**Product**
A benchtop three-axis glue dispensing robot, complete with dispensing valve, timer controller, pressure tank and hand-held teach pendant.

**Who needs it**
Small assembly shops that now lay beads and dots by hand. They run the robot on their own bench and pay for its repairs.

**Performance**
- Travel 300 x 300 mm in plan and 100 mm vertically
- 500 mm/s in plan, 300 mm/s vertically
- Carries 10 kg of work and fixture, and 5 kg of tooling on the vertical axis
- Returns to a taught point within ±0.1 mm
- Work 80 mm tall passes under the raised tip
- At least 1.5 litres of glue, fed at up to 5 bar
- Clean cut-off, adjustable for thin and thick glues

**Fit**
- Robot alone, plugs removed: at most 600 wide, 700 deep and 700 mm high
- Complete set at most 50 kg
- 230 V, 350 W, through IEC C14 inlets; shop air at 4 to 6 bar
- Luer-lock tips to ISO 80369-7; users' fixtures have M4 screws on a 40 mm grid

**Safety**
- Emergency stop to ISO 13850
- If power fails, the loaded vertical axis stays up and the glue stops

**Upkeep**
- Electronics and drives serviced with hand tools while the robot stands on its bench
- The work table can come off for cleaning and go back without re-teaching

**Business**
- 400 a year
- Selling price about €4,000; parts and assembly below €2,000
- Our own shop and regular suppliers cover casting, moulding, printing, sheet metal, welding, turning, milling, extrusions, gears, springs, coatings, electronics and catalogue parts.

# The design

**What the loads ask for**

The table moves 10 kg of work plus about 1.5 kg of its own. The head moves about 10.6 kg, including 5 kg of tooling. I choose 3 m/s² in plan, which reaches 500 mm/s in 42 mm, and allow 15 N of friction. The table then needs 11.5 × 3 + 15 = 50 N and the head 47 N. The vertical slide and its payload weigh about 63 N. The slide masses are estimates until they are weighed.

**A fixed bridge over a moving table**

The work moves front to back, and the head moves across and up and down. A moving bridge would add the posts, the beam and the whole head to the front-to-back drive.

One post with a cantilever arm would leave the bench more open. But the head's 104 N at 380 mm puts 40 N m into that post. With the channel section used here (I ≈ 43,000 mm⁴, 284 mm clear length), the post's bending alone lets the head sag about 1.4 mm. Two posts avoid this.

The beam's underside is 256 mm above the deck. The raised tip is 100 mm above the table and the head housing's lower cap 109 mm, so work 80 mm tall passes.

**Belts and steppers, one drive three times**

A screw of 10 mm lead would have to turn at 3,000 rpm for 500 mm/s, where a stepper has little torque left. Servos would cure that, but not at this price. A 20-tooth, 3 mm pitch pulley moves 60 mm a turn, so the motor runs at 500 rpm without a reducer.

The NEMA 23 motor holds 1.2 N m. I count on half of that while running: 600 N mm / 9.55 mm = 63 N, against 50 N and 47 N needed.

The vertical axis has the same motor with 16 teeth, which gives 79 N. An extension spring carries 6 N at the top and 18 N at the bottom. At the top, 79 − 57 − 15 leaves 7 N, or 1.1 m/s²; at the bottom it is 3 m/s². With 20 teeth the 63 N would not lift the full payload at the top.

A power-off brake of 1 N m holds 1,000 / 7.64 = 131 N, twice the weight even without the spring.

All three drives share the idler, motor plate, belt clamp, anchor and home sensor. This keeps cost down and leaves the owner few kinds of spares.

**Guides and stops**

Table and head each run on two size 12 rails with four blocks; the tool slide has one size 15 rail with two blocks. Five kilograms at the tip sits about 110 mm ahead of the head's rails. Over their 62 mm spacing that is 87 N, shared by two blocks rated at 2.84 kN each. Every rail is pushed against a milled shoulder, so straightness comes from machining and not from fitting.

Rubber buffers stand 2 mm beyond each end of travel. At full speed, load and thrust a pair gives about 6.3 mm, or 6.3 × 2 × 57 = 720 N. That is the frame's worst load.

**Keeping the table low**

The table's bed hangs under a window in the deck, and its rails rise into the window. The motor hangs below the deck at the rear. The table top ends up only 45 mm above the base; a motor on the deck would raise table and bridge together.

The table is a 200 x 150 x 10 plate with twenty M4 holes at 40 mm. Two dowels, one in a round hole and one in a slot, bring it back with 0.02 mm of play. The table is pushed to the rear against both of them while it is screwed down.

**Extrusions for the frame**

A cast base and bridge would need patterns and large machining set-ups. At 400 a year the beam alone uses 184 m of section, enough to justify a die. The front, sides, posts, beam, bed, head housing and the three axis covers are therefore 6063 extrusions, with ledges, ribs and grooves already in the section. Milling is left to rail seats, joints and openings. Carriages, table, tool plate and deck plate are 6061, milled or laser-cut.

The posts are channels, 106 deep and 25 wide, that open outward. Their bolts are reached from outside, the left one also carries the cables, and a 3 mm cover closes each one. Two dowels at each joint set the bridge square.

**A valve that pulls the glue back**

A plain needle valve leaves a drop hanging below its seat. Here the needle shuts upward and lifts a sprung seat in an 8 mm bore. A lift of 0.5 mm draws back 50 mm² × 0.5 mm = 25 microlitres. A screw sets the lift from 0.2 to 1.5 mm.

The 16 mm air piston opens the valve with 80 N at 4 bar and shuts it with 60 N. Wetted metal is stainless. The air cylinder and gland are aluminium; two rod seals with a weep hole between them keep glue and air apart.

**Glue and air supply**

The tank is welded from 304, with 127 mm bore and 3 mm wall. It holds 2.0 litres below its rim. A relief valve opens at 5.5 bar; one set to 5 bar would hold steady feed a little below the 5 bar asked for. Hoop stress at 5.5 bar is 0.55 × 63.5 / 3 = 12 MPa. The flat floor governs: 1.24 × 0.55 × (63.5 / 5)² = 110 MPa, about half the yield of 304. The lid is then pushed up with about 6.9 kN, or 2.3 kN for each of three M8 swing bolts.

The controller is a folded steel chassis in a two-part sleeve, screwed to the left post. Its front is 6 mm behind the head housing's path, so the head keeps its full travel. The pendant's two shells are moulded in ABS, because the board bosses, key openings and socket seat come out of the tool finished.

**Power, stop and cables**

A 24 V, 350 W supply gives 14.6 A, against 9.5 A for drivers and auxiliaries. One stop contact drops the drivers' relay and lets the brake close; the other blocks the glue signal. Without current the air valve holds the needle shut.

Motor, brake and sensor leads of the vertical axis run through a drag chain, then down the left post with those of the head's drive. Glue and air hoses hang free in front, long enough for the whole travel: the glue hose is over 500 mm, its ends at most 463 mm apart.

**Assembly and repair**

The sides are screwed to the deck, then the front is added. The table drive is built on its bed and hung underneath, and the tray with the electrics follows. Left post, beam and right post go on from the side, one after the other. Head, chain and valve come next, then the rear panel and deck skins, the controller, the post covers, the tank and the pendant.

For service, one screw frees each deck skin. It slides out to the rear and uncovers two hatches.

**Check against the brief**

The changes called for below are not yet in the model that follows. All of them must be made before its release.

- Travel: missed in part. The axes run 300 x 300 x 100 mm, but large work cannot use all of the width (see below).
- Speed and payload: to be tested. By calculation the motors reach both, with only 7 N to spare at the top of the vertical axis. Weight, friction and torque there are estimates: the motor's curve at 375 rpm must confirm the 79 N, or a stronger motor must go in.
- ±0.1 mm: to be tested. The open beam's twist under full tooling is the main doubt and has to be worked out first.
- Work 80 mm tall: met, 100 mm under the tip.
- Size: met, 516 wide, about 590 deep and 594 mm high, within 600 x 700 x 700.
- Mass: met by estimate, 41 kg complete against 50.
- Glue: volume met, 2.0 litres. Pressure missed in part: the tank gets 5 bar, under the relief valve's 5.5 bar, only from shop air above 5 bar. At 4 bar it gets less than 4, so a booster must be added ahead of it. Cut-off is adjustable; its cleanness is to be tested with real glues.
- Mains, air, tips and fixture grid: met, apart from the tank's air. The 24 V loads take 9.5 + 1.1 = 10.6 A, or 254 W, which leaves 96 W of the 350 for the supplies' losses. Both inlets are C14, the valve shuts with 60 N at 4 bar, the Luer taper is to ISO 80369-7 and the table's M4 holes are 40 mm apart.
- Power failure: met, brake 131 N against 63 N, and the needle is held shut while air remains. After that the seat may sink and let out its 25 microlitres, but the glue's own 5 bar on 34 mm² keeps the needle on it with 17 N.
- Emergency stop: missed. A single relay cuts the drives, so a welded contact would defeat that path. Two monitored relays in series must replace it, one on each stop contact, and they must block the glue signal too. Their type, the circuit that watches them and their place on the tray have to be worked out.
- Service on the bench: missed in part. The power supply's own threads face the tray, so it stands on two straps whose ends are screwed down from above, and it lifts out through its hatch. But the table belt's tension screws are reached from below the tray, and the table's motor comes out only once the tray is off. The controller stands over part of one rear hatch and has to come off before the rearmost driver can be changed. The skins also need half a metre free behind the robot; the buyer has to be asked whether the shops have it. With the tray in place the table's motor must come out and its tension screws be within reach; the way to both has to be worked out.
- Table returns without re-teaching: to be tested at the far corner of large work, 237 mm from the table's middle. The dowels stand 134 mm apart. With 0.05 mm of play the table could come back 0.18 mm off out there, which leaves nothing of the ±0.1 mm for the axes. With 0.02 mm it is at most 0.04 / 134 × 237 = 0.07 mm. That alone would leave the axes only 0.03 mm, so the table is also pushed the same way each time, which takes up the play. The 0.02 mm holds for a pin of exactly 3 mm; the limits of pins and holes still have to be set.
- Cost: not costed. Parts and assembly must be priced against the €2,000 before release. Steppers, belts, the shared drive and the extrusions serve it.

The controller's place costs some working width. The tip reaches 176 mm left of the centre line, but work that extends more than 140 mm left strikes the controller when the table runs far enough back. Large work can therefore use 264 mm of the 300 until the controller is moved off the post. It must stand on the bench beside the robot, with longer air tubes and leads; this also clears the rear hatch. Its feet, its place next to the tank and the run of its tubes over the head's whole travel have to be worked out.

design.py (build123d, millimetres) builds the pieces and their assembly, and ends with product, the parts list, where each made piece names the folder of its shop programs. Its other words: bodies: what moves as one, the first standing still; joins: how the copies of a body hold; joints: a tree, each at 0 in the pose drawn; stops: copies that meet at the end of a range; loops: pins that close a linkage; couples: gears, screws, belts and cables; followers: pushed along until they touch; springs: their two ends; cables: drawn only; order: each copy with the way it comes from, and how far; show: about six seconds of the product at work; carries: the load of its use; yearly: how many are made in a year; spec: the ratings, loads, sizes and flows of such a product; drives: what moves each axis; tools: tool points with their payload. Part 1 of 4:

FILE: design.py
"""Benchtop three-axis glue dispensing robot, 300 x 300 x 100, with valve, timer controller, pressure tank and teach pendant."""

import itertools
import math
from collections import defaultdict
from contextlib import contextmanager
from functools import cache

from build123d import *


UP, DOWN, LEFT, RIGHT, FRONT, BACK = (0, 0, 1), (0, 0, -1), (-1, 0, 0), (1, 0, 0), (0, -1, 0), (0, 1, 0)


def pm(size, about=0):
    """The two places that lie a size to either side."""
    return (about - size, about + size)


def grid(*axes):
    """Every combination of the coordinates; each is one number or several."""
    return list(itertools.product(*[a if isinstance(a, (tuple, list)) else (a,) for a in axes]))


def row(count, pitch, about=0):
    return tuple(about + (k - (count - 1) / 2) * pitch for k in range(count))


# ---- Standard sizes
PITCH = {3: 0.5, 4: 0.7, 5: 0.8, 6: 1, 8: 1.25}
CLEAR = {3: 3.4, 4: 4.5, 5: 5.5, 6: 6.6, 8: 9}
CAP_HEAD = {3: 5.5, 4: 7, 5: 8.5, 6: 10}
CLINCH_HOLE = {3: 4.2, 4: 5.4}
NUT = {3: (5.5, 2.4), 4: (7, 3.2), 8: (13, 6.8)}  # ISO 4032: across flats, height
G18, G18_PITCH, G14, G14_PITCH = 9.73, 0.907, 13.16, 1.337  # ISO 228 pipe threads G1/8 and G1/4
DSUB_HOLES, DSUB_CUT, DSUB_SHELL = pm(12.5), (20.5, 11.4, 3), (19.3, 10.7, 2.6)  # nine-pin D-sub, IEC 60807: width, height and corner of cut-out and rear shell
DSUB_FLANGE, JACK_H, HOOD_EAR = 1, 5, 14
INLET_CUT, INLET_HOLES, INLET_FLANGE = (27.5, 32), pm(20), 3  # IEC 60320 C14 with fuse
MOTOR_SIDE, MOTOR_L, MOTOR_HOLES, MOTOR_PILOT, MOTOR_FLANGE = 56.4, 56, pm(23.57), 38.1, 5  # NEMA 23
BRAKE_D, BRAKE_L = 56, 29  # on the back of the Z motor
SHEET, WASHER_T, LOCK_T, TOOTHED_T = 1.5, 0.8, 0.9, 0.5  # the washers are ISO 7089, DIN 127 and DIN 6798, M4
DOWEL_TIGHT, DOWEL_SLIP = {3: 2.97, 5: 4.97}, {3: 3.05, 5: 5.04}  # reamed for ISO 2338 pins
DOWEL_IN, DOWEL_OUT = 7, 5  # of a pin of 3
EDGE_BREAK = 0.25  # chamfer on the cut edges of plates and panels

# ---- Base: x from the middle, y from the fascia's upper edge, z from the underside
FOOT_H, TRAY_T = 22, 2
BASE_Z, BASE_H, BASE_HALF, BASE_REAR = FOOT_H + TRAY_T, 111, 230, 540
BASE_TOP, DECK_SINK = BASE_Z + BASE_H, 2  # the deck lies below the rim
DECK_Z = BASE_TOP - DECK_SINK
FRONT_REAR, FRONT_LOW, NOSE, FRONT_WALL, END_CAP_T = 22, -26, 35, 3, 10
FRONT_HALF = BASE_HALF - END_CAP_T
FRONT_OUTLINE = [(FRONT_REAR, BASE_H), (0, BASE_H, 4), (-NOSE, BASE_H - NOSE, 6), (-NOSE, 55, 10), (FRONT_LOW, 43, 8), (FRONT_LOW, 0, 1), (FRONT_REAR, 0)]
FRONT_PORTS = [(16, 105), (-29, 66), (16, 6)]  # y, z of the end caps' screws
FASCIA_DOWN = 15.5
BUTTON_X, STOP_X = (12, 62, 162), 112
ROCKER_AT, ROCKER_CUT, PENDANT_PORT_AT = (126, FRONT_LOW, 22), (28.5, 22), (-128, FRONT_LOW, 19)
SIDE_L, SIDE_PADS = BASE_REAR - FRONT_REAR, (23, 81)  # heights of the sides' tapped ribs
SIDE_CORE = 7.5  # depth of the blind core holes in these ribs: the drill's point stays inside the outer face
TIE_CAP_Y, TIE_SIDE_Y = (0, 13), (34, 50)
SKIN_T, DECK_T, DECK_HALF = 1, 8, 203.7
LEDGE = BASE_H - DECK_SINK - SKIN_T - DECK_T
SKIN_X, SKIN_W, SKIN_LIP, SKIN_SCREW, SKIN_PLAY = 131, 151, 24, 17, 0.3  # two skins that slide out to the rear; the screw's depth under the deck
HATCH_X, HATCH_W, HATCHES = 125, 118, ((55, 200), (255, 485))  # under each skin, for wiring and service
CROSS_BAR_Y = 228  # between the hatches
DECK_SCREW_X, DECK_SCREW_Y = 192, (38, CROSS_BAR_Y, 370, 512)
DECK_WINDOW = (47, 96, 523)  # half width, front, rear
TRAY_SCREW_X, TRAY_SCREW_Y, TRAY_FRONT_X = 212, (70, 210, 350, 525), pm(110)
FEET = grid(pm(170), 36) + grid(pm(194), 494)  # the rear pair bears under the sides' flanges
REAR_SCREW_X = BASE_HALF - 5
REAR_Z, INLET_X, FAN_X, SERIAL_X, TRIGGER_X, FAN_HOLES = 50, 160, 75, -85, -150, pm(25)
WIRE_WAY_Z, POST_WAY, BEAM_WAY = 52, 30, 20  # the cables' way into the base, and the holes for its grommets

# ---- Electrics on the tray
SUPPLY_AT, STRAP_X, SUPPLY_Y, STRAP_Y = (HATCH_X, 370), pm(25), pm(75), pm(111)
SUPPLY_HOLES, STRAP_SCREWS, STRAP = grid(STRAP_X, SUPPLY_Y), grid(STRAP_X, STRAP_Y), (16, 229, 2)  # the supply lifts out through the hatch with its two straps
DRIVERS, DRIVER_HOLES = grid(-HATCH_X, row(3, 80, 382)), pm(56)
(FILTER_AT, RELAY_AT, FUSE_AT), FLANGE_HOLES = grid(149, row(3, 40, 120)), pm(28)
(BAR_AT, STRIP_AT), STRIP_HOLES = grid((76, 98), 140), pm(40)
EARTH_AT, FRONT_EARTH, REAR_EARTH = (150, 188), (170, FRONT_REAR, 6), (120, 0, 18)
SIDE_EARTH, DECK_EARTH, BED_EARTH = (CROSS_BAR_Y, SIDE_PADS[0]), (HATCH_X, CROSS_BAR_Y), (-100, -56)
BOARD_AT, BOARD_SIZE, BOARD_HOLES, BOARD_T, STANDOFF_H = (-HATCH_X, 128), (140, 90), grid(pm(65), pm(40)), 1.6, 8
BOARD_POSTS = [(BOARD_AT[0] + y, BOARD_AT[1] - x) for x, y in BOARD_HOLES]  # the board lies lengthwise

MOTION_PLUGS = {"x step": (-48, 38), "z step": (-32, 38), "y step": (-16, 38), "x home": (2, 38), "z home": (16, 38), "y home": (30, 38), "power": (50, 37),
                "serial": (-62, -14), "trigger": (-62, 14), "pendant": (-33, -38), "glue": (4, -38), "reset": (18, -38), "start": (32, -38), "stop": (46, -38)}

# ---- Bridge
POST_FRONT, POST_DEPTH, POST_W, POST_WEB, POST_FLANGE, POST_COVER_T = 408, 106, 25, 6, 8, 3
POST_Y = POST_FRONT + POST_DEPTH / 2
BEAM_Z, BEAM_H, BEAM_WALL, BEAM_WEB_Y = 439, 100, 5, 446
BEAM_TOP = BEAM_Z + BEAM_H / 2
POST_H = BEAM_TOP - BASE_Z
POST_RIM = pm((POST_DEPTH - POST_FLANGE) / 2)
POST_BOLTS, POST_CAP_X, POST_COVER_Z = pm(32), 20, row(3, 210, POST_H / 2)
BEAM_BOSS_W = -30
BEAM_BOLTS, BEAM_DOWELS = grid(pm(31), 8) + grid(pm(44), BEAM_BOSS_W), grid(pm(15), 3)  # v, w
POST_DOWELS, POST_WAY_Y = grid(pm(41), SIDE_PADS[1]), 485  # the dowels set the bridge square to Y and upright
X_COVER_L, X_COVER_SCREW = 504, 247
STRIP_HALF, STRIP_H, STRIP_SCREWS = 40, 6, pm(15.5)  # the bevelled cover strip of X and Z
STRIP_BEVEL = [(27.5, STRIP_H), (STRIP_HALF, 2)]

# ---- The belt drive that all axes share: u along the travel toward the motor, v across, w out from the back of the web
WEB, CARRIAGE_W, WALL_W, BELT_W = 6, 29, 28, 16
BELT_PITCH, BELT_WIDTH, PULLEY_TEETH, Z_PULLEY_TEETH = 3, 15, 20, 16  # HTD 3M; Z lifts its load on the smaller pulley
BELT_BACK, BELT_LAND, BELT_TOOTH = 0.8, 0.38, 1.15
PULLEY_R, Z_PULLEY_R = (teeth * BELT_PITCH / (2 * math.pi) for teeth in (PULLEY_TEETH, Z_PULLEY_TEETH))
PULLEY_HUB, PULLEY_FACE, PULLEY_FLANGE = 7.5, 16.3, 1.2
IDLER_D, IDLER_H, IDLER_SEAT, BEARING_H = 20, 18.4, 11, 5
IDLER_BORE, PIN_FLATS, PIN_COLLAR = 15.99, 8, WEB + 1  # the bore is 16 M7; the pin's collar stands on a washer
IDLER_R = IDLER_D / 2 + BELT_TOOTH + BELT_LAND
IDLER_V = IDLER_R - PULLEY_R  # keeps the clamped run parallel to the rails
MOTOR_PLATE_T, PULLEY_WAY, TAKE_UP = 5, 30, 4  # the motor shifts either way: inward to loop the belt over the flanges, outward to tension it
SLOT_U, SLOT_V, SLOT_PITCH = -42, pm(15), 10
MOTOR_SLOTS = grid(row(2, SLOT_PITCH, SLOT_U), SLOT_V)
CLAMP_TEETH, CLAMP_HALF, CLAMP_W, CLAMP_T, CLAMP_GROOVE = 7, 21.5, 16, 4, (2, 1.2)
CLAMP_SCREWS, CLAMP_SOCKET, ANCHOR_SCREWS, ANCHOR_V = pm(9), (2.6, 1.6), grid((0, 17), 0.5), 4.5  # the sockets take ISO 4028 dog points
SENSOR_V, SENSOR_HOLES, FLAG_SCREWS, FLAG_T, FLAG_TAIL = 18.5, pm(9), grid(pm(5), 12), 1, 32
OVERRUN = 2  # from each end of the travel to its buffers
BUFFER_D, BUFFER_H, BUFFERS = 15, 15, grid(pm(28), 33)  # v, w; a pair faces each end of a slide, and gives 6.3 at full speed, load and thrust (4.6 on Z)
RAIL_V, RAIL_L, RAIL_SEAT, BLOCK_U, SHOULDER = 31, 420, 16, pm(31), 2  # X and Y: size 12 rails; every rail is pushed against a milled shoulder
RAIL_EDGE, RAIL_HOLES, BLOCK_HOLES = RAIL_V + 6, row(17, 25), grid(pm(7.5), pm(10))
TRAVEL, PULLEY_U, CARRIAGE_L = 300, 195, 100
HOME_U = TRAVEL / 2 - 26  # the flag darkens the sensor 36 before the end of travel, and its tail keeps it dark up to the buffer
SENSOR_WAY = (HOME_U - 24, SENSOR_V)
CHEEK_H, CHEEK_T, CHEEK_SCREWS, CHEEK_TAPS, CHEEK_SINK = 25, 10, pm(43), pm(30), 6

# ---- Y axis
Y_MID, Y_NOW = 308, -33
BED_ENDS, BED_HALF, BED_FLANGE, BED_SCREWS = (-211, 214), 65, 8, grid(row(4, 130), pm(57))
SADDLE_T, Y_CHEEK_V = 8, 67
TABLE, TABLE_HOLES, TABLE_SINK, TABLE_SOCKET = (200, 150, 10), grid(row(5, 40), row(4, 40)), 5.5, DOWEL_OUT + 0.5
TABLE_SLIP = 3.02  # closer than the other dowels of 3, for the far corners of large work
Y_COVER_HALF, Y_COVER_H, Y_COVER_SKIRT, Y_COVER_ENDS = 60, 32, 13, (25.5, 537)
Y_COVER_PORTS, Y_BLOCK_PORTS = grid(pm(56), 28), grid(pm(45), 11)  # x, height over the deck
Y_BLOCK, Y_BLOCK_SCREWS = (110, 12, 18), pm(37)
Y_STOP_U = TRAVEL / 2 + OVERRUN + CARRIAGE_L / 2 + BUFFER_H
Y_BLOCK_Y = (Y_COVER_ENDS[0] + Y_BLOCK[1] / 2, *pm(Y_STOP_U + Y_BLOCK[1] / 2, Y_MID))  # the outer two carry the cover, the rear two the buffers

# ---- X and Z axes
X_NOW, X_CARRIAGE_T, X_CHEEK_V = -73, 8, 46
X_TONGUE = (BASE_HALF - BUFFER_H - OVERRUN - TRAVEL / 2, 37)  # half length and half width of what meets the buffers on the posts
Z_TRAVEL, Z_MID, Z_NOW = 100, 419, 14  # the stroke ends with the tip on the table
Z_BACK = BEAM_WEB_Y - CARRIAGE_W - X_CARRIAGE_T - CHEEK_H
Z_HALF, Z_ENDS, Z_CAP_T, Z_CAP_SCREWS = 50, (-122, 167), 8, grid(pm(44.5), 5.5) + grid(pm(46), 24)
Z_COVER_W, Z_COVER_SCREW, Z_CAP_LUG = 38, 5.5, 9
Z_RAIL_V, Z_RAIL_L, Z_RAIL_SEAT, Z_BLOCK_U = 14.5, 230, 13, pm(32)  # one size 15 rail
Z_RAIL_EDGE, Z_RAIL_HOLES, Z_BLOCK_HOLES = Z_RAIL_V + 7.5, row(6, 40), grid(pm(10), pm(12.5))
Z_BELT_V, Z_PULLEY_U, Z_IDLER_U = -18, 134, -94
SPRING_D, SPRING_WIRE, SPRING_V, SPRING_W, SPRING_TOP, SPRING_LOW = 10, 1, 37, 17.5, 156, -48
Z_HOME_U, Z_SENSOR_WAY = Z_TRAVEL / 2 + 8, (146, 31)
SLIDER, SLIDER_T, SLIDER_HEEL = (110, 108, 17), 8, 8  # the cheeks' heels reach down beside the lower buffers
STOP_POST_L = Z_ENDS[1] - BUFFER_H - OVERRUN - (Z_TRAVEL + SLIDER[0]) / 2  # brings the upper buffers down past the pulley
PLATE, PLATE_TOP, PLATE_SCREWS, PLATE_SINK = (110, 202, 8), 64, grid(row(4, 35.5, -4), pm(47.5)), 5.2
PLATE_HOLES = grid(row(5, 20, -78), 0) + [(-106, -31)]
HOOD_ENDS, HOOD_DEPTH, HOOD_T, HOOD_VENT, HOOD_POSTS, HOOD_WAY = (72, 169), 95, 1, 11, grid((99, 120), 33), (153, 36)

# ---- Drag chain
LINK, LINK_H, LINK_HALF, CHAIN_X, CHAIN_Y = 21, 20, 16, -164, 499
LINKS, CHAIN_R, CHAIN_LYING, LINK_BEND = 25, 40.6, 256, 30.5  # count, bend radius, length that lies on the beam, stop angle
CHAIN_TAIL, CHAIN_SCREW, CHAIN_SCREW_Y, CHAIN_FLOOR, BRACKET_T = 32, 27, pm(8.5), 2, 3

# ---- Valve: z as it stands over the bench
VALVE_V, VALVE_SIDE, VALVE_BEVEL, VALVE_TIES = 26, 26, 3, grid(pm(8.5), pm(8.5))
OUTLET_Z, FLUID_Z, GLAND_Z, CYLINDER_Z, VALVE_TOP = 291, 312, 344, 353, 395
OUTLET_T = 6
FLUID_BORE, AIR_BORE, AIR_BORE_L, STEM_BORE, SEAT_BORE, ROD_SEAL = 8, 16, 25, 6, 4.5, (12, 4)
GLAND_BORE, AIR_MOUTH, SPIGOT_H, SPIGOT_PLAY = 8.2, 16.5, 2, 0.05  # the gland's two spigots centre the cylinder on the body
PISTON_D, PISTON_GROOVE = AIR_BORE - 0.2, AIR_BORE - 2.6  # the ring is squeezed 13%
NEEDLE_THREAD, NEEDLE_SLOT, NEEDLE_HEAD = 6, (1, 0.8), 2.5
NEEDLE_CONE = [(2.8, -0.55), (1.8, 0.45)]  # radius and z from head to stem
SEAT_D, SEAT_LANDS, FINE_DEPTH = FLUID_BORE - 0.06, ((0.3, 2.8), (4.2, 6)), 10.5  # the last is the depth of the M8 x 1 threads
AIR_PORTS, GLUE_PORT = (361, 389), 324
LOW_MOUNT, *VALVE_MOUNTS = row(3, 14, 319)  # the plate's spare hole sets the valve lower for short tips
NEEDLE_STROKE, SUCK_BACK, SEAT_H, ROD_END, PISTON_TOP = 2.5, 0.5, SEAT_LANDS[1][1], 330, 374
NEEDLE_SHOULDER = ROD_END - FLUID_Z - SUCK_BACK
SEAT_SPRING = (7, 0.7, NEEDLE_SHOULDER - SEAT_H)  # outside, wire, fitted length
SEAT_SPRING_COILS, SEAT_SPRING_FREE = 7, 17
ADJUSTER_TOP, TIP_Z = 411, 244
ADJUST_IN, ADJUST_OUT, ADJUSTER_THREAD = 0.3, 1, 7.5  # from the setting as drawn, so that the seat's lift is 0.2 to 1.5
KEEPER_Z, KEEPER_D, NECK_D = 387, 2, 3.6  # a dog point stands in the adjuster's neck and ends its travel

# ---- Controller: x from its middle, y from its front, z from the base's top
CASE, CASE_FOOT_H = (80, 150, 216), 10
CASE_AT = (CASE[0] / 2 + CASE_FOOT_H - BASE_HALF, Z_BACK + 6)
PANEL_IN, LIP, FOLD_GAP = 2, 16, 0.5
CASE_FEET, CASE_SCREWS = grid((40, 110), (25, 191)), grid((12, 138), (25, 191))  # y, z
CASE_SWITCHES, CASE_OUTLETS, CASE_GAUGE_Z, CASE_KNOB_Z = grid(pm(20.5), 196), grid(pm(20.5), 18), 92, 46
TIMER_AT, TIMER_SIZE, TIMER_POSTS, SPACER_H = (4, 149), (60, 70), grid((-10, 23), (120, 178)), 6
TIMER_KEYS, DISPLAY_AT, DISPLAY = grid(-9.5, row(4, 12.5, 149)), (19.5, 149), (14, 30)
TIMER_PLUGS = {"power": (-24, 23), "solenoid": (1, 30), "trigger": (1, -30), "purge": (-23, -21)}
CASE_INLET_Z, CASE_TRIGGER_Z, CASE_AIR_Z = 185, 100, 30
SOLENOID_AT, SOLENOID_HOLES, SMALL_SUPPLY_AT, SMALL_SUPPLY_HOLES, CASE_EARTH = (77, 76), pm(12), (84, 140), pm(43), (85, 198)  # y, z

# ---- Tank
TANK_AT, TANK_D, TANK_WALL, TANK_FLOOR, TANK_H, RIM_H, LID_T = (-331, 285), 133, 3, 5, 173, 10, 8
LID_TOP = TANK_H + LID_T
EAR_ANGLES, BOLT_R, PIVOT_Z, LUG_GAP, LUG_T = (67, 187, 307), 80, 113, 17.5, 3
BOLT_L, BOLT_THREAD, LID_WASHER_T, EYE_NUT_H = 90, 22, 2, 12.5  # DIN 444 B and ISO 7093, M8; the tight nut stands 2 above the thread's end
CLEVIS_L, CLEVIS_HOLE = 30, 26.5  # ISO 2341 B
RISER_AT, RELIEF_AT, VENT_AT, RISER_H = (-20, -3), (-16, -49), (47, -8), 50
DIP_Z = TANK_FLOOR + 4

# ---- Pendant: x from its middle, y from the plug end, z from the deck
PENDANT_AT = (148, 19)
PENDANT_PLAN = [(41, 0, 13), (41, 92, 45), (59, 128, 30), (59, 205, 16)]  # x, y, corner radius
PENDANT_SPLIT, PENDANT_H, PENDANT_WALL = 13, 31, 2
PENDANT_LOWER, PENDANT_UPPER = [(0, 6), (4, 2.2), (9, 0.4), (PENDANT_SPLIT, 0)], [(PENDANT_SPLIT, 0), (20, 0.6), (27, 3.6), (PENDANT_H, 8)]  # z, inset
PENDANT_SCREWS, BOSSES_MEET = grid(pm(29), 12) + grid(pm(45), 188), 21.5
BACK_BOSS_D, BOSS_FILLET = 9.4, 0.8
KEY_BOARD_Z, KEY_BOARD_SCREWS = 20, grid(pm(15), 22.5) + grid(pm(12), 126.5) + grid(pm(30), 190)
KEY_PLUG = (0, 176)
KEY, KEY_X, KEY_Y, TOP_KEYS = (12.5, 9), row(4, 15), row(7, 11.5, 68), grid(row(3, 22.5), 116)
SCREEN, SCREEN_Y, PENDANT_PORT_Z, PORT_TAB = (64, 48), 158, 14, (36, 22)
OVERLAY_PLAN, OVERLAY_T = [(32, 24, 4), (32, 108, 20), (37, 128, 10), (37, 187, 4)], 0.5
PORT_WALL, PORT_NOTCH, PORT_FLOOR, PORT_GAP, DRAFT = (-0.5, 2.5), (-1, 7), 5, 0.4, 1
PENDANT_FILLET, PORT_LEAN = 1.5, 5  # inside, between wall and floor; degrees on the flanks of the socket's seat and its notch


# ---- Features that many pieces share
def aimed(points, out=UP, frame=Location()):
    """Places at the points of a frame, with their z along out."""
    return [frame * Location(Plane(p, x_dir=BACK if abs(out[0]) > 0.9 else RIGHT, z_dir=out)) for p in points]


def level(points, z, shift=(0, 0)):
    return [(x + shift[0], y + shift[1], z) for x, y in points]


def upright(points, y):
    return [(x, y, z) for x, z in points]


def sideways(points, x):
    return [(x, y, z) for y, z in points]


def around(centres, pattern):
    return [(x + a, y + b) for x, y in centres for a, b in pattern]


def mirrored(half):
    """A whole outline from its right half."""
    return half + [(-p[0], *p[1:]) for p in half[::-1] if p[0]]


def outline(points, plane=Plane.XY):
    """A sketch through corners (x, y) or (x, y, radius)."""
    turn = sum(a[0] * b[1] - b[0] * a[1] for a, b in zip(points, points[1:] + points[:1]))
    with BuildSketch(plane) as sketch:
        Polygon(*[p[:2] for p in (points if turn > 0 else points[::-1])], align=None)
        for x, y, radius in (p for p in points if len(p) == 3):
            fillet(sketch.vertices().sort_by_distance((x, y, 0))[0], radius)
    return sketch.sketch


def block(xs, ys, zs, mode=Mode.ADD):
    with Locations((min(xs), min(ys), min(zs))):
        Box(*(abs(b - a) for a, b in (xs, ys, zs)), align=Align.MIN, mode=mode)


def rod(d, z0, z1, mode=Mode.ADD):
    with Locations((0, 0, (z0 + z1) / 2)):
        Cylinder(d / 2, abs(z1 - z0), mode=mode)


def hexagon(flats, z0, z1, mode=Mode.ADD):
    with BuildSketch(Plane.XY.offset(z0)) as sketch:
        RegularPolygon(flats / 2, 6, major_radius=False)
    extrude(sketch.sketch, z1 - z0, mode=mode)


def turned(points, mode=Mode.ADD):
    """Revolves corners (radius, z) about z."""
    revolve(outline(points, Plane.XZ), Axis.Z, mode=mode)


def flutes(d, count, size, z0, z1):
    with PolarLocations(d / 2, count):
        rod(size, z0, z1, Mode.SUBTRACT)


def slab(size, radius, points, out, depth, mode=Mode.ADD):
    """Rounded rectangles at the points, drawn along out by depth."""
    with BuildSketch(*[Plane(p) for p in aimed(points, out)]) as sketch:
        RectangleRounded(*size, radius)
    extrude(sketch.sketch, depth, dir=out, mode=mode)


def window(size, radius, points, out, depth):
    slab(size, radius, points, out, -depth, Mode.SUBTRACT)


def drill(d, points, out, depth):
    """Holes that open toward out at the points."""
    with Locations(*aimed(points, out)):
        rod(d, -depth, 0, Mode.SUBTRACT)


def blind_tap(m, points, out, depth, core=None):
    drill(m, points, out, depth)
    drill(m - PITCH[m], points, out, core or depth + 2 * PITCH[m])


def counterbore(m, points, out, depth, sink):
    drill(CLEAR[m], points, out, depth)
    drill(CAP_HEAD[m] + 1, points, out, sink)


def lead_in(d, points, out, size=0.4):
    """Chamfers the mouths of bores."""
    with Locations(*aimed(points, out)):
        Cone(d / 2 - size, d / 2 + size, 2 * size, align=(Align.CENTER, Align.CENTER, Align.MAX), mode=Mode.SUBTRACT)


def countersink(m, points, out, depth):
    """For ISO 10642 heads."""
    drill(CLEAR[m], points, out, depth)
    with Locations(*aimed(points, out)):
        Cone(m / 2, 1.12 * m, 0.62 * m, align=(Align.CENTER, Align.CENTER, Align.MAX), mode=Mode.SUBTRACT)


def dowel_hole(d, points, out, depth):
    drill(d, points, out, depth)
    lead_in(d, points, out)


# ---- Base
FASCIA = (0, -math.sqrt(0.5), math.sqrt(0.5))


def on_fascia(xs):
    return grid(xs, -FASCIA_DOWN, BASE_H - FASCIA_DOWN)


def front_section():
    low, nose, top = FRONT_LOW + FRONT_WALL, FRONT_WALL - NOSE, BASE_H - FRONT_WALL
    slope = BASE_H - FRONT_WALL * math.sqrt(2)
    inside = [(FRONT_REAR, 12, 1), (10, 12, 1), (10, FRONT_WALL, 2), (low, FRONT_WALL, 2), (low, 44, 8), (-30, 54, 2), (-30, 59, 1), (-24, 61, 1), (-24, 71, 1), (nose + 1, 73, 1),
              (nose + 1, slope + nose + 1, 1), (top - slope, top, 2), (10, top, 2), (10, 99, 1), (FRONT_REAR, 99, 1)]
    return FRONT_OUTLINE + inside


def make_front_profile():
    with BuildPart() as part:
        extrude(outline(front_section(), Plane.YZ), FRONT_HALF, both=True)
        drill(19.2, on_fascia(BUTTON_X), FASCIA, FRONT_WALL + 1)
        drill(22.3, on_fascia(STOP_X), FASCIA, FRONT_WALL + 1)
        window(ROCKER_CUT, 2, [ROCKER_AT], FRONT, FRONT_WALL)
        dsub_cut_out(PENDANT_PORT_AT, FRONT, FRONT_WALL)
        for side in (-1, 1):
            blind_tap(4, sideways(FRONT_PORTS, side * FRONT_HALF), (side, 0, 0), 12)
        drill(4, grid(TRAY_FRONT_X, FRONT_PORTS[2][0], 0), DOWN, 12)
        blind_tap(4, [FRONT_EARTH], BACK, 8)  # earth point, left bare
    return part.part


def dsub_shape(width, height, radius):
    """The corners of a D whose flanks lean by 10 degrees."""
    lean = math.radians(10)
    wide = width / 2 - radius + radius / math.tan(math.pi / 4 - lean / 2)
    return mirrored([(wide - height * math.tan(lean), -height / 2, radius), (wide, height / 2, radius)])


def dsub_opening(out, depth):
    with BuildPart() as part:
        extrude(outline(dsub_shape(*DSUB_CUT), Plane((0, 0, 0), RIGHT, out)), depth, dir=out)
        with Locations(*aimed(grid(DSUB_HOLES, 0, 0), out)):
            rod(3.2, 0, depth)
    return part.part


def dsub_cut_out(at, out, depth):
    with Locations(at):
        add(dsub_opening(out, -depth), mode=Mode.SUBTRACT)


def end_cap(side):
    """x from the inner face."""
    with BuildPart() as part:
        extrude(outline(FRONT_OUTLINE, Plane.YZ), side * END_CAP_T)
        countersink(4, sideways(FRONT_PORTS, side * END_CAP_T), (side, 0, 0), END_CAP_T)
        blind_tap(4, grid(0, TIE_CAP_Y, SIDE_PADS), (-side, 0, 0), 6.2)
    return part.part


def make_left_end_cap():
    return end_cap(-1)


def make_right_end_cap():
    return end_cap(1)


def side_section(side):
    """A channel with a T-slot on top, a groove for the skin and a ledge for the deck; x from the outer face."""
    ledge, (low, high) = LEDGE, pm(SKIN_T / 2 + SKIN_PLAY, BASE_H - DECK_SINK - SKIN_T / 2)
    runner = [(-26, high), (-23, high), (-23, low), (-26, low)]
    grooves = [p for z in (14, BASE_H - 14) for p in ((0, z - 1), (-1, z - 1), (-1, z + 1), (0, z + 1))]
    slot = [(x - 15, BASE_H + z) for x, z in mirrored([(2.5, 0), (2.5, -2), (5, -2), (5, -6)])]
    pads = [p for z in SIDE_PADS[::-1] for p in ((-5, z + 8, 1), (-END_CAP_T, z + 8, 1), (-END_CAP_T, z - 8, 1), (-5, z - 8, 1))]
    section = [(0, 0, 1), *grooves, (0, BASE_H, 1), *slot, (-26, BASE_H), *runner, (-26, ledge), (-46, ledge), (-46, ledge - 8, 1), (-21, ledge - 8, 2), (-21, ledge - 2, 1), (-5, ledge - 2, 1),
               *pads, (-5, 7, 1), (-26, 7, 1), (-26, 0)]
    return [(side * p[0], *p[1:]) for p in section]


def base_side(side):
    with BuildPart() as part:
        extrude(outline(side_section(side), Plane.XZ.offset(-BASE_REAR)), SIDE_L)
        drill(5, grid(side * (DECK_SCREW_X - BASE_HALF), DECK_SCREW_Y, LEDGE), UP, 8)
        drill(4, grid(side * (TRAY_SCREW_X - BASE_HALF), TRAY_SCREW_Y, 0), DOWN, 7)
        drill(6, grid(0, [POST_Y + y for y in POST_BOLTS], SIDE_PADS), (side, 0, 0), END_CAP_T)
        dowel_hole(DOWEL_TIGHT[5], [(0, POST_Y + y, z) for y, z in POST_DOWELS], (side, 0, 0), END_CAP_T)
        blind_tap(4, grid(-side * END_CAP_T, TIE_SIDE_Y, SIDE_PADS), (-side, 0, 0), 6.2, SIDE_CORE)
        blind_tap(4, sideways([SIDE_EARTH], -side * END_CAP_T), (-side, 0, 0), 7, SIDE_CORE)  # earth point, left bare
        blind_tap(4, grid(side * (REAR_SCREW_X - BASE_HALF), BASE_REAR, SIDE_PADS), BACK, 10)
        if side < 0:
            drill(POST_WAY + 4, [(0, POST_Y, WIRE_WAY_Z)], LEFT, END_CAP_T)
    return part.part


def make_left_side():
    return base_side(-1)


def make_right_side():
    return base_side(1)


def make_tie_plate():  # joins an end cap to its side
    holes = grid(TIE_CAP_Y + TIE_SIDE_Y, SIDE_PADS)
    with BuildPart() as part:
        slab((66, 74), 3, [((TIE_CAP_Y[0] + TIE_SIDE_Y[1]) / 2, sum(SIDE_PADS) / 2, 0)], UP, 3)
        drill(CLEAR[4], level(holes, 3), UP, 3)
    return part.part


def make_deck_plate():
    half, front, rear = DECK_WINDOW
    with BuildPart() as part:
        block(pm(DECK_HALF), (FRONT_REAR + 0.3, BASE_REAR - 0.3), (0, DECK_T))
        window((2 * half, rear - front), 5, [(0, (front + rear) / 2, DECK_T)], UP, DECK_T)
        for start, end in HATCHES:
            window((HATCH_W, end - start), 5, grid(pm(HATCH_X), (start + end) / 2, DECK_T), UP, DECK_T)
        countersink(5, grid(pm(DECK_SCREW_X), DECK_SCREW_Y, DECK_T) + [(v, Y_MID + u, DECK_T) for u, v in BED_SCREWS], UP, DECK_T)
        drill(4, grid(Y_BLOCK_SCREWS, Y_BLOCK_Y, DECK_T), UP, DECK_T)
        drill(4, level([DECK_EARTH], DECK_T), UP, DECK_T)  # earth point, left bare
    return part.part


def make_deck_skin():
    """z from its top; the lip hangs over the rear panel, whose screw locks and earths it."""
    t, front, rear = SKIN_T, FRONT_REAR + SKIN_PLAY, BASE_REAR + SHEET
    with BuildPart() as part:
        extrude(outline([(front, 0), (rear + t, 0, 2 * t), (rear + t, -SKIN_LIP), (rear, -SKIN_LIP), (rear, -t, t), (front, -t)], Plane.YZ), SKIN_W / 2, both=True)
        drill(CLEAR[4], [(0, rear + t, -SKIN_SCREW)], BACK, t)
    return part.part


SKIN_SCREWS = grid(pm(SKIN_X), BASE_H - DECK_SINK - SKIN_SCREW)
TRAY_SCREWS = grid(pm(TRAY_SCREW_X), TRAY_SCREW_Y) + grid(TRAY_FRONT_X, FRONT_PORTS[2][0])
UNIT_SCREWS = around(DRIVERS, grid(DRIVER_HOLES, 0)) + around([RELAY_AT, FILTER_AT, FUSE_AT], grid(FLANGE_HOLES, 0)) + around([STRIP_AT, BAR_AT], grid(0, STRIP_HOLES))


def make_supply_strap():
    """Screwed under the supply; its ends are screwed to the tray from above."""
    width, length, thickness = STRAP
    with BuildPart() as part:
        slab((width, length), 4, [(0, 0, 0)], UP, thickness)
        drill(CLEAR[4], grid(0, SUPPLY_Y, thickness), UP, thickness)
        drill(CLEAR[3], grid(0, STRAP_Y, thickness), UP, thickness)
    return part.part


def make_tray():
    with BuildPart() as part:
        slab((2 * FRONT_HALF + 4, BASE_REAR - 6), 4, [(0, BASE_REAR / 2 + 2, 0)], UP, TRAY_T)
        drill(CLEAR[4], level(TRAY_SCREWS, TRAY_T), UP, TRAY_T)
        drill(9, level(SUPPLY_HOLES, TRAY_T, SUPPLY_AT), UP, TRAY_T)  # room for the screw heads under the supply's straps
        drill(CLINCH_HOLE[3], level(STRAP_SCREWS, TRAY_T, SUPPLY_AT), UP, TRAY_T)
        drill(CLEAR[8], level(FEET, TRAY_T), UP, TRAY_T)
        drill(CLINCH_HOLE[4], level(UNIT_SCREWS, TRAY_T), UP, TRAY_T)
        drill(4, level([EARTH_AT], TRAY_T), UP, TRAY_T)
        drill(4.2, level(BOARD_POSTS, TRAY_T), UP, TRAY_T)
        drill(6, [(v, Y_MID + PULLEY_U + u, TRAY_T) for u, v in MOTOR_SLOTS], UP, TRAY_T)  # a key reaches the Y belt's tension screws
        window((4, 36), 1.9, grid(row(8, 10), (75, 120), TRAY_T), UP, TRAY_T)  # air inlet
    return part.part


def inlet_cut_out(at, out, depth):
    window(INLET_CUT, 1.5, [at], out, depth)
    drill(CLEAR[3], [(at[0] + x, at[1], at[2]) for x in INLET_HOLES], out, depth)


def make_rear_panel():  # y from the inner face
    height = BASE_H - DECK_SINK - 2 * SKIN_T
    with BuildPart() as part:
        slab((2 * BASE_HALF, height), 1, [(0, 0, height / 2)], BACK, SHEET)
        drill(CLINCH_HOLE[4], upright(SKIN_SCREWS, SHEET), BACK, SHEET)
        drill(CLEAR[4], grid(pm(REAR_SCREW_X), SHEET, SIDE_PADS) + upright(around([(FAN_X, REAR_Z)], grid(FAN_HOLES, FAN_HOLES)), SHEET), BACK, SHEET)
        for z in row(8, 6.5):  # the fan's grille
            window((round(2 * math.sqrt(28 ** 2 - z ** 2)), 4), 1.9, [(FAN_X, SHEET, REAR_Z + z)], BACK, SHEET)
        inlet_cut_out((INLET_X, SHEET, REAR_Z), BACK, SHEET)
        dsub_cut_out((SERIAL_X, SHEET, REAR_Z), BACK, SHEET)
        drill(12.2, [(TRIGGER_X, SHEET, REAR_Z)], BACK, SHEET)
        drill(4, [REAR_EARTH], FRONT, SHEET)
    return part.part


# ---- Bridge
def beam_end(points):
    """The beam's (v, w) as a post's (y, z)."""
    return [(BEAM_WEB_Y - w - POST_Y, BEAM_Z + v - BASE_Z) for v, w in points]


POST_BOLT_HOLES = grid(POST_BOLTS, SIDE_PADS)
POST_WAYS = sideways([(0, WIRE_WAY_Z), (POST_WAY_Y - POST_Y, BEAM_Z - BASE_Z)], 0)
CASE_MOUNTS = around([(CASE_AT[1] - POST_Y, BASE_H)], CASE_FEET)
BEAM_WAY_X = CHAIN_X - 10


def post_section(side):
    """A channel that opens outward; x from the inner face, y from the middle."""
    half = POST_DEPTH / 2
    section = mirrored([(half, 0, 1), (half, POST_W), (half - POST_FLANGE, POST_W), (half - POST_FLANGE, POST_WEB, 1)])
    return [(side * p[1], p[0], *p[2:]) for p in section]


def post(side):
    half, inward = POST_DEPTH / 2, (-side, 0, 0)
    with BuildPart() as part:
        extrude(outline(post_section(side)), POST_H)
        drill(CLEAR[6], sideways(POST_BOLT_HOLES + beam_end(BEAM_BOLTS), side * POST_WEB), (side, 0, 0), POST_WEB)
        for d, dowels, slot, corner in ((3, beam_end(BEAM_DOWELS), (DOWEL_SLIP[3], 5), 1.2), (5, POST_DOWELS, (6, DOWEL_SLIP[5]), 1.7)):
            locating, clocking = sideways(dowels, 0)
            dowel_hole(DOWEL_SLIP[d], [locating], inward, POST_WEB)
            window(slot, corner, [clocking], inward, POST_WEB)  # takes up the scatter of the dowels' spacing
        blind_tap(4, sideways(beam_end(BUFFERS), 0), inward, 7.5)
        blind_tap(3, grid(side * POST_W, POST_RIM, POST_COVER_Z), (side, 0, 0), 7)
        for way in (-1, 1):
            drill(4, grid(side * (X_COVER_SCREW - BASE_HALF), way * half, [BEAM_Z - BASE_Z + v for v in STRIP_SCREWS]), (0, way, 0), POST_FLANGE)
        for z, out in ((0, DOWN), (POST_H, UP)):
            blind_tap(4, grid(side * POST_CAP_X, POST_RIM, z), out, 8)
        if side < 0:  # the cables' way and the controller's screws
            drill(POST_WAY, POST_WAYS, RIGHT, POST_WEB)
            drill(CLEAR[4], sideways(CASE_MOUNTS, 0), RIGHT, POST_WEB)
    return part.part


def make_left_post():
    return post(-1)


def make_right_post():
    return post(1)


def make_post_cover():
    with BuildPart() as part:
        block(pm(POST_DEPTH / 2), pm(POST_H / 2), (0, POST_COVER_T))
        countersink(3, grid(POST_RIM, [z - POST_H / 2 for z in POST_COVER_Z], POST_COVER_T), UP, POST_COVER_T)
    return part.part


def make_post_cap():
    width = POST_W + POST_COVER_T
    with BuildPart() as part:
        slab((width, POST_DEPTH), 1, [(width / 2, 0, 0)], UP, SHEET)
        drill(CLEAR[4], grid(POST_CAP_X, POST_RIM, SHEET), UP, SHEET)
    return part.part


def drive_seats(motor_u, idler_u, home_u, v=0, r=PULLEY_R):
    """In a web: the pulley's way, and the threads for motor plate, idler pin and home sensor."""
    motor = (motor_u, v + r - PULLEY_R)
    drill(PULLEY_WAY, level([motor], WEB), UP, WEB)
    drill(4, level(MOTOR_SLOTS, WEB, motor), UP, WEB)
    drill(5, [(idler_u, v + IDLER_V, WEB)], UP, WEB)
    drill(3, level(grid(SENSOR_HOLES, SENSOR_V), WEB, (home_u, v)), UP, WEB)


def twin_rail_seats():
    drill(3, grid(RAIL_HOLES, pm(RAIL_V), RAIL_SEAT), UP, 6)
    drill(3 - PITCH[3], grid(RAIL_HOLES, pm(RAIL_V), RAIL_SEAT), UP, 7)
    drive_seats(PULLEY_U, -PULLEY_U, HOME_U)
    drill(10, level([SENSOR_WAY], WEB), UP, WEB)


def rail_rib(size, edge, seat):
    """From the web up to a rail's seat, and over the shoulder at its outer edge."""
    return [(edge - size, WEB), (edge - size, seat), (edge, seat), (edge, seat + SHOULDER), (edge + SHOULDER, seat + SHOULDER)]


def beam_section():
    half, rear = BEAM_H / 2, BEAM_WEB_Y - POST_FRONT - POST_DEPTH
    wall, (back, front) = half - BEAM_WALL, pm(6, BEAM_BOSS_W)
    return mirrored([*rail_rib(12, RAIL_EDGE, RAIL_SEAT), (RAIL_EDGE + SHOULDER, WEB, 1), (wall, WEB, 1), (wall, WALL_W), (half, WALL_W, 1), (half, rear, 1),
                     (wall, rear), (wall, back, 1), (half - 12, back, 2), (half - 12, front, 2), (wall, front, 1), (wall, 0, 2)])


def make_beam():
    half = BEAM_H / 2
    with BuildPart() as part:
        extrude(outline(beam_section(), Plane.YZ), BASE_HALF, both=True)
        twin_rail_seats()
        for side in (-1, 1):
            blind_tap(6, sideways(BEAM_BOLTS, side * BASE_HALF), (side, 0, 0), 12)
            dowel_hole(DOWEL_TIGHT[3], sideways(BEAM_DOWELS, side * BASE_HALF), (side, 0, 0), DOWEL_IN + 1)
        drill(BEAM_WAY, [(BEAM_WAY_X, half, BEAM_WEB_Y - CHAIN_Y)], BACK, BEAM_WALL)
        drill(3, grid(CHAIN_X - CHAIN_SCREW, half, [BEAM_WEB_Y - CHAIN_Y + y for y in CHAIN_SCREW_Y]), BACK, BEAM_WALL)
    return part.part


def strip_section():
    rib = STRIP_SCREWS[1]
    return mirrored([*STRIP_BEVEL, (STRIP_HALF, 0), (STRIP_HALF - 1, 0), (27, 4), (rib + 4, 4), (rib + 4, 0), (rib - 4, 0), (rib - 4, 4)])


def make_x_cover():
    with BuildPart() as part:
        extrude(outline(strip_section(), Plane.YZ), X_COVER_L / 2, both=True)
        drill(CLEAR[4], grid(pm(X_COVER_SCREW), STRIP_SCREWS, STRIP_H), UP, STRIP_H)
    return part.part


def make_beam_back():
    with BuildPart() as part:
        slab((2 * (BASE_HALF + POST_W), BEAM_H), 2, [(0, 0, 0)], UP, SHEET)
        drill(CLEAR[4], grid(pm(X_COVER_SCREW), STRIP_SCREWS, SHEET), UP, SHEET)
        window((4, 50), 1.9, grid(row(6, 9, PULLEY_U), 0, SHEET), UP, SHEET)  # air for the motor
    return part.part


# ---- Pieces of the belt drives
def make_motor_plate():
    with BuildPart() as part:
        slab((86, MOTOR_SIDE), 3, [(-15, 0, 0)], UP, MOTOR_PLATE_T)
        drill(MOTOR_PILOT + 0.3, [(0, 0, MOTOR_PLATE_T)], UP, MOTOR_PLATE_T)  # NEMA 23 pilot
        drill(4, grid(MOTOR_HOLES, MOTOR_HOLES, MOTOR_PLATE_T), UP, MOTOR_PLATE_T)
        with BuildSketch():  # a spring balance draws the motor outward with 130 N (80 on Z) while its screws are tightened
            with Locations(*grid(SLOT_U, SLOT_V)):
                SlotCenterToCenter(SLOT_PITCH + 2 * TAKE_UP, CLEAR[4])
        extrude(amount=MOTOR_PLATE_T, mode=Mode.SUBTRACT)
    return part.part


def make_idler():
    """z from the belt's middle; the bore takes two 625 bearings."""
    half, r, floor, seat = IDLER_H / 2, IDLER_D / 2, IDLER_SEAT - BELT_W, IDLER_BORE / 2
    with BuildPart() as part:
        turned([(6.5, -half), (r + 2.5, -half), (r + 2.5, 1.2 - half), (r, 1.2 - half), (r, half - 1.2), (r + 2.5, half - 1.2), (r + 2.5, half), (seat + 0.5, half), (seat, half - 0.5), (seat, floor), (6.5, floor)])
    return part.part


def make_idler_pin():
    """M5 into the web, a collar with spanner flats, the journal, and M4 for the nut."""
    top = IDLER_SEAT + 2 * BEARING_H - 0.3
    with BuildPart() as part:
        turned([(0, 0), (2, 0), (2.5, 0.5), (2.5, PIN_COLLAR - 1.5), (1.9, PIN_COLLAR - 1.5), (1.9, PIN_COLLAR), (5, PIN_COLLAR), (5, IDLER_SEAT - 1), (3.75, IDLER_SEAT - 1), (3.75, IDLER_SEAT), (2.5, IDLER_SEAT),
                (2.5, top - 0.3), (2.2, top), (1.5, top), (1.5, top + 1), (2, top + 1), (2, top + 5), (1.5, top + 5.5), (0, top + 5.5)])
        for x in pm(PIN_FLATS / 2 + 1):
            block(pm(1, x), pm(5), (WEB, IDLER_SEAT), Mode.SUBTRACT)
    return part.part


JAW_V = BELT_LAND - PULLEY_R + CLAMP_T  # the back of the toothed clamp
ANCHOR_SLOT = (-PULLEY_R - BELT_BACK, JAW_V + 1.7)


def make_belt_anchor():
    """Straddles the belt; two set screws drive the toothed clamp against its outer leg, and their dog points carry its thrust."""
    with BuildPart() as part:
        block(pm(CLAMP_HALF), (ANCHOR_SLOT[0] - 4.5, ANCHOR_V), (BELT_W - CLAMP_W / 2, CARRIAGE_W))
        block(pm(CLAMP_HALF), ANCHOR_SLOT, pm(CLAMP_W / 2, BELT_W), Mode.SUBTRACT)
        drill(4, grid(CLAMP_SCREWS, ANCHOR_V, BELT_W), BACK, ANCHOR_V - JAW_V)
        blind_tap(4, level(ANCHOR_SCREWS, CARRIAGE_W), UP, 11.5)
    return part.part


def make_belt_clamp():
    """Both belt ends lie in its grooves, and butt in the middle."""
    width, depth = CLAMP_GROOVE
    with BuildPart() as part:
        block(pm(CLAMP_HALF), pm(CLAMP_W / 2), (0, CLAMP_T))
        with GridLocations(BELT_PITCH, 0, 2 * CLAMP_TEETH, 1):
            block(pm(width / 2), pm(CLAMP_W / 2), (CLAMP_T - depth, CLAMP_T), Mode.SUBTRACT)
        drill(CLAMP_SOCKET[0], grid(CLAMP_SCREWS, 0, 0), DOWN, CLAMP_SOCKET[1])
    return part.part


def make_home_flag():
    """z = 0 lies against the carriage; the blade hangs at y = 0, and its tail passes under a guide block."""
    t, low = FLAG_T, -17.5
    with BuildPart() as part:
        extrude(outline([(17, 0), (-t / 2, 0, 2 * t), (-t / 2, low), (t / 2, low), (t / 2, -t, t), (17, -t)], Plane.YZ), 10, both=True)
        block((-FLAG_TAIL, 0), pm(t / 2), (low, low + 4.5))
        drill(CLEAR[3], level(FLAG_SCREWS, 0), UP, t)
    return part.part


def carriage_holes(thickness, block_screws, v=0):
    counterbore(3, level(block_screws, thickness), UP, thickness, 3)
    countersink(4, level(ANCHOR_SCREWS, thickness, (0, v)), UP, thickness)
    drill(3, level(FLAG_SCREWS, thickness, (0, v + SENSOR_V)), UP, thickness)


BLOCKS, Z_BLOCKS = grid(BLOCK_U, pm(RAIL_V)), grid(Z_BLOCK_U, Z_RAIL_V)


def carriage(plan, thickness, cheek_v):
    with BuildPart() as part:
        extrude(outline(mirrored(plan)), thickness)
        carriage_holes(thickness, around(BLOCKS, BLOCK_HOLES))
        drill(4, grid(CHEEK_SCREWS, pm(cheek_v), thickness), UP, thickness)
    return part.part


def make_y_saddle():
    return carriage(grid(CARRIAGE_L / 2, pm(Y_CHEEK_V + CHEEK_T / 2)), SADDLE_T, Y_CHEEK_V)


def make_x_carriage():
    corner = [X_TONGUE, (CARRIAGE_L / 2, X_TONGUE[1], 9), (CARRIAGE_L / 2, X_CHEEK_V + CHEEK_T / 2)]
    return carriage([(u, -v, *radius) for u, v, *radius in corner[::-1]] + corner, X_CARRIAGE_T, X_CHEEK_V)


def make_cheek():
    with BuildPart() as part:
        block(pm(CARRIAGE_L / 2), pm(CHEEK_T / 2), (0, CHEEK_H))
        counterbore(4, grid(CHEEK_SCREWS, 0, CHEEK_H), UP, CHEEK_H, CHEEK_SINK)
        blind_tap(5, grid(CHEEK_TAPS, 0, CHEEK_H), UP, 13)
        dowel_hole(DOWEL_TIGHT[3], [(0, 0, CHEEK_H)], UP, DOWEL_IN + 1)  # on Y, for the table
    return part.part


# ---- Y axis
def bed_section():
    return mirrored([*rail_rib(12, RAIL_EDGE, RAIL_SEAT), (RAIL_EDGE + SHOULDER, RAIL_SEAT - 2), (DECK_WINDOW[0], RAIL_SEAT - 2), (DECK_WINDOW[0], RAIL_SEAT),
                     (BED_HALF, RAIL_SEAT), (BED_HALF, BED_FLANGE, 1), (RAIL_EDGE, BED_FLANGE, 2), (RAIL_EDGE, 0, 2)])


def make_y_bed():  # hangs under the deck's window
    with BuildPart() as part:
        extrude(outline(bed_section(), Plane.YZ.offset(BED_ENDS[0])), BED_ENDS[1] - BED_ENDS[0])
        twin_rail_seats()
        drill(5, level(BED_SCREWS, RAIL_SEAT), UP, RAIL_SEAT - BED_FLANGE)
        drill(4, level([BED_EARTH], RAIL_SEAT), UP, RAIL_SEAT - BED_FLANGE)  # earth point, left bare
    return part.part


def y_cover_section():
    """The skirts stop short of the saddle."""
    half, top = Y_COVER_HALF, Y_COVER_H
    return mirrored([(half, top, 1.5), (half, Y_COVER_SKIRT), (half - 2, Y_COVER_SKIRT), (half - 2, top - 8, 1), (half - 8, top - 8, 1), (half - 8, top - 2, 1)])


def make_y_cover():
    """z from the deck, y from its front end."""
    length = Y_COVER_ENDS[1] - Y_COVER_ENDS[0]
    with BuildPart() as part:
        extrude(outline(y_cover_section(), Plane.XZ), -length)
        blind_tap(3, upright(Y_COVER_PORTS, 0), FRONT, 8)
        blind_tap(3, upright(Y_COVER_PORTS, length), BACK, 8)
    return part.part


def make_y_end_block():
    width, depth, height = Y_BLOCK
    with BuildPart() as part:
        block(pm(width / 2), pm(depth / 2), (0, height))
        counterbore(4, grid(Y_BLOCK_SCREWS, 0, height), UP, height, 4)
        drill(4, [(x, -depth / 2, z + SKIN_T) for x, z in Y_BLOCK_PORTS], FRONT, depth)
        drill(4, [(v, -depth / 2, w - RAIL_SEAT - DECK_T) for v, w in BUFFERS], FRONT, depth)
    return part.part


def make_y_end_plate():
    with BuildPart() as part:
        slab((2 * Y_COVER_HALF, Y_COVER_H - SKIN_PLAY), 1.5, [(0, (Y_COVER_H + SKIN_PLAY) / 2, 0)], UP, SHEET)  # the skins slide under its corners
        drill(CLEAR[3], level(Y_COVER_PORTS, SHEET), UP, SHEET)
        drill(CLEAR[4], level(Y_BLOCK_PORTS, SHEET), UP, SHEET)
    return part.part

def make_table():
    with BuildPart() as part:
        slab(TABLE[:2], 3, [(0, 0, 0)], UP, TABLE[2])
        drill(4, level(TABLE_HOLES, TABLE[2]), UP, TABLE[2])
        counterbore(5, grid(pm(Y_CHEEK_V), CHEEK_TAPS, TABLE[2]), UP, TABLE[2], TABLE_SINK)
        dowel_hole(TABLE_SLIP, [(-Y_CHEEK_V, 0, 0)], DOWN, TABLE_SOCKET)  # hole and slot bring it back to its taught place
        window((5, TABLE_SLIP), 1.2, [(Y_CHEEK_V, 0, 0)], DOWN, TABLE_SOCKET)
    return part.part


# ---- Z axis
Z_MOUNTS = grid(pm(X_CHEEK_V, BEAM_Z - Z_MID), CHEEK_TAPS)
Z_LENGTH = Z_ENDS[1] - Z_ENDS[0]
SPARE_SCREW, *VALVE_SCREWS = [(z - Z_MID - Z_NOW, VALVE_V) for z in (LOW_MOUNT, *VALVE_MOUNTS)]


def z_section():
    wall = [(41, WEB), (41, 11, 1), (44, 11, 1), (44, 19.5), (42.5, 21), (42.5, WALL_W), (Z_HALF, WALL_W, 1.5), (Z_HALF, 0, 1.5)]
    return mirrored(wall) + rail_rib(15, Z_RAIL_EDGE, Z_RAIL_SEAT) + [(Z_RAIL_EDGE + SHOULDER, WEB)]


def make_z_housing():
    with BuildPart() as part:
        extrude(outline(z_section(), Plane.YZ.offset(Z_ENDS[0])), Z_LENGTH)
        blind_tap(3, grid(Z_RAIL_HOLES, Z_RAIL_V, Z_RAIL_SEAT), UP, 6)
        drive_seats(Z_PULLEY_U, Z_IDLER_U, Z_HOME_U, Z_BELT_V, Z_PULLEY_R)
        drill(10, [(BEAM_Z + v - Z_MID, -u, WEB) for u, v in ANCHOR_SCREWS], UP, WEB)  # a key reaches the X belt's anchor
        countersink(5, level(Z_MOUNTS, WEB), UP, WEB)
        drill(4, level([(SPRING_TOP, SPRING_V)] + HOOD_POSTS, WEB), UP, WEB)
        drill(10, level([Z_SENSOR_WAY], WEB), UP, WEB)
        for u, out in zip(Z_ENDS, (LEFT, RIGHT)):
            blind_tap(3, sideways(Z_CAP_SCREWS, u), out, 9)
    return part.part


def make_z_cap():
    """x = v, y = w, z outward from the housing's end; the lug carries the cover."""
    with BuildPart() as part:
        extrude(outline(mirrored([(Z_HALF, 0, 1.5), (Z_HALF, WALL_W, 1.5), (STRIP_HALF, WALL_W, 3.5), (STRIP_HALF, Z_COVER_W + 2), (27.5, Z_COVER_W + STRIP_H)])), Z_CAP_T)
        block(pm(STRIP_SCREWS[1] + 3.5), (Z_COVER_W - 8, Z_COVER_W), (-Z_CAP_LUG, 0))
        countersink(3, level(Z_CAP_SCREWS, Z_CAP_T), UP, Z_CAP_T)
        drill(4, level(BUFFERS, Z_CAP_T), UP, Z_CAP_T)
        drill(3, grid(STRIP_SCREWS, Z_COVER_W, -Z_COVER_SCREW), BACK, 8)
    return part.part


def make_z_cover():
    with BuildPart() as part:
        extrude(outline(strip_section(), Plane.YZ), Z_LENGTH / 2, both=True)
        countersink(3, grid(pm(Z_LENGTH / 2 - Z_COVER_SCREW), STRIP_SCREWS, STRIP_H), UP, STRIP_H)
    return part.part


def make_z_slider():
    """Its two cheeks reach round the cover to the tool plate."""
    (length, width, height), gap = SLIDER, STRIP_HALF + 1
    ends = (-length / 2 - SLIDER_HEEL, length / 2)
    with BuildPart() as part:
        block(ends, pm(width / 2), (0, height))
        window((2 * SLIDER_HEEL, 2 * gap), 5.5, [(ends[0], 0, height)], UP, height)
        block(ends, pm(gap), (SLIDER_T, height), Mode.SUBTRACT)
        carriage_holes(SLIDER_T, around(Z_BLOCKS, Z_BLOCK_HOLES), Z_BELT_V)
        drill(5, level(PLATE_SCREWS, height), UP, height)
        drill(4, [(SPRING_LOW, SPRING_V, SLIDER_T)], UP, SLIDER_T)
    return part.part


def make_tool_plate():
    width, height, thickness = PLATE
    with BuildPart() as part:
        slab((height, width), 4, [(PLATE_TOP - height / 2, 0, 0)], UP, thickness)
        counterbore(5, level(PLATE_SCREWS, thickness), UP, thickness, PLATE_SINK)
        drill(4, level(PLATE_HOLES, thickness), UP, thickness)
        countersink(4, level([SPARE_SCREW, *VALVE_SCREWS], 0), DOWN, thickness)
    return part.part


def make_motor_hood():
    """A pan folded from one blank; two walls stop short, to let air in and clear the punch; z from the housing's back."""
    t, half, top = HOOD_T, (HOOD_ENDS[1] - HOOD_ENDS[0]) / 2, HOOD_DEPTH + HOOD_T
    with BuildPart() as part:
        for plane, across, along in ((Plane.XZ, half, Z_HALF), (Plane.YZ, Z_HALF, half)):
            long, short = ([(side * across, top, 2 * t), (side * across, gap), (side * (across - t), gap), (side * (across - t), top - t, t)] for side, gap in ((1, FOLD_GAP), (-1, HOOD_VENT)))
            extrude(outline(long + short[::-1], plane), along - 2 * t, both=True)
        drill(CLEAR[4], hood_points(HOOD_POSTS, top), UP, t)
        drill(14, hood_points([HOOD_WAY], top), UP, t)
        window((40, 3), 1.4, grid(0, row(5, 7, 25), top), UP, t)
    return part.part


def hood_points(points, z):
    return [(u - sum(HOOD_ENDS) / 2, -v, z) for u, v in points]


def halve(test, low, high):
    """Where between low and high the test turns true."""
    for _ in range(40):
        middle = (low + high) / 2
        low, high = (low, middle) if test(middle) else (middle, high)
    return high


def chain_laid(lying):
    """The pivots along the beam, round the loop and back."""
    def at(s):
        turn = min(max(s - lying, 0) / CHAIN_R, math.pi)
        return (CHAIN_X + min(s, lying) + CHAIN_R * math.sin(turn) - max(s - lying - math.pi * CHAIN_R, 0), CHAIN_Y, BEAM_TOP + LINK_H / 2 + CHAIN_R * (1 - math.cos(turn)))

    marks = [0]
    for _ in range(LINKS):
        marks.append(halve(lambda s: math.dist(at(s), at(marks[-1])) > LINK, marks[-1], marks[-1] + 2 * LINK))
    return [at(s) for s in marks]


@cache
def chain_pivots(head=0):
    """The pivots when the head has moved by so much."""
    if not head:
        return chain_laid(CHAIN_LYING)
    return chain_laid(halve(lambda lying: chain_laid(lying)[-1][0] > chain_pivots()[-1][0] + head, 0, 400))


def chain_bends(head=0):
    """The angle of each link to the one before it."""
    pivots = chain_pivots(head)
    slopes = [0] + [abs(math.degrees(math.atan2(b[2] - a[2], b[0] - a[0]))) for a, b in zip(pivots, pivots[1:])]
    return [b - a for a, b in zip(slopes, slopes[1:])]


SHELF_Z = chain_pivots()[-1][2] - LINK_H / 2
BRACKET_Y = Z_BACK + HOOD_DEPTH + HOOD_T
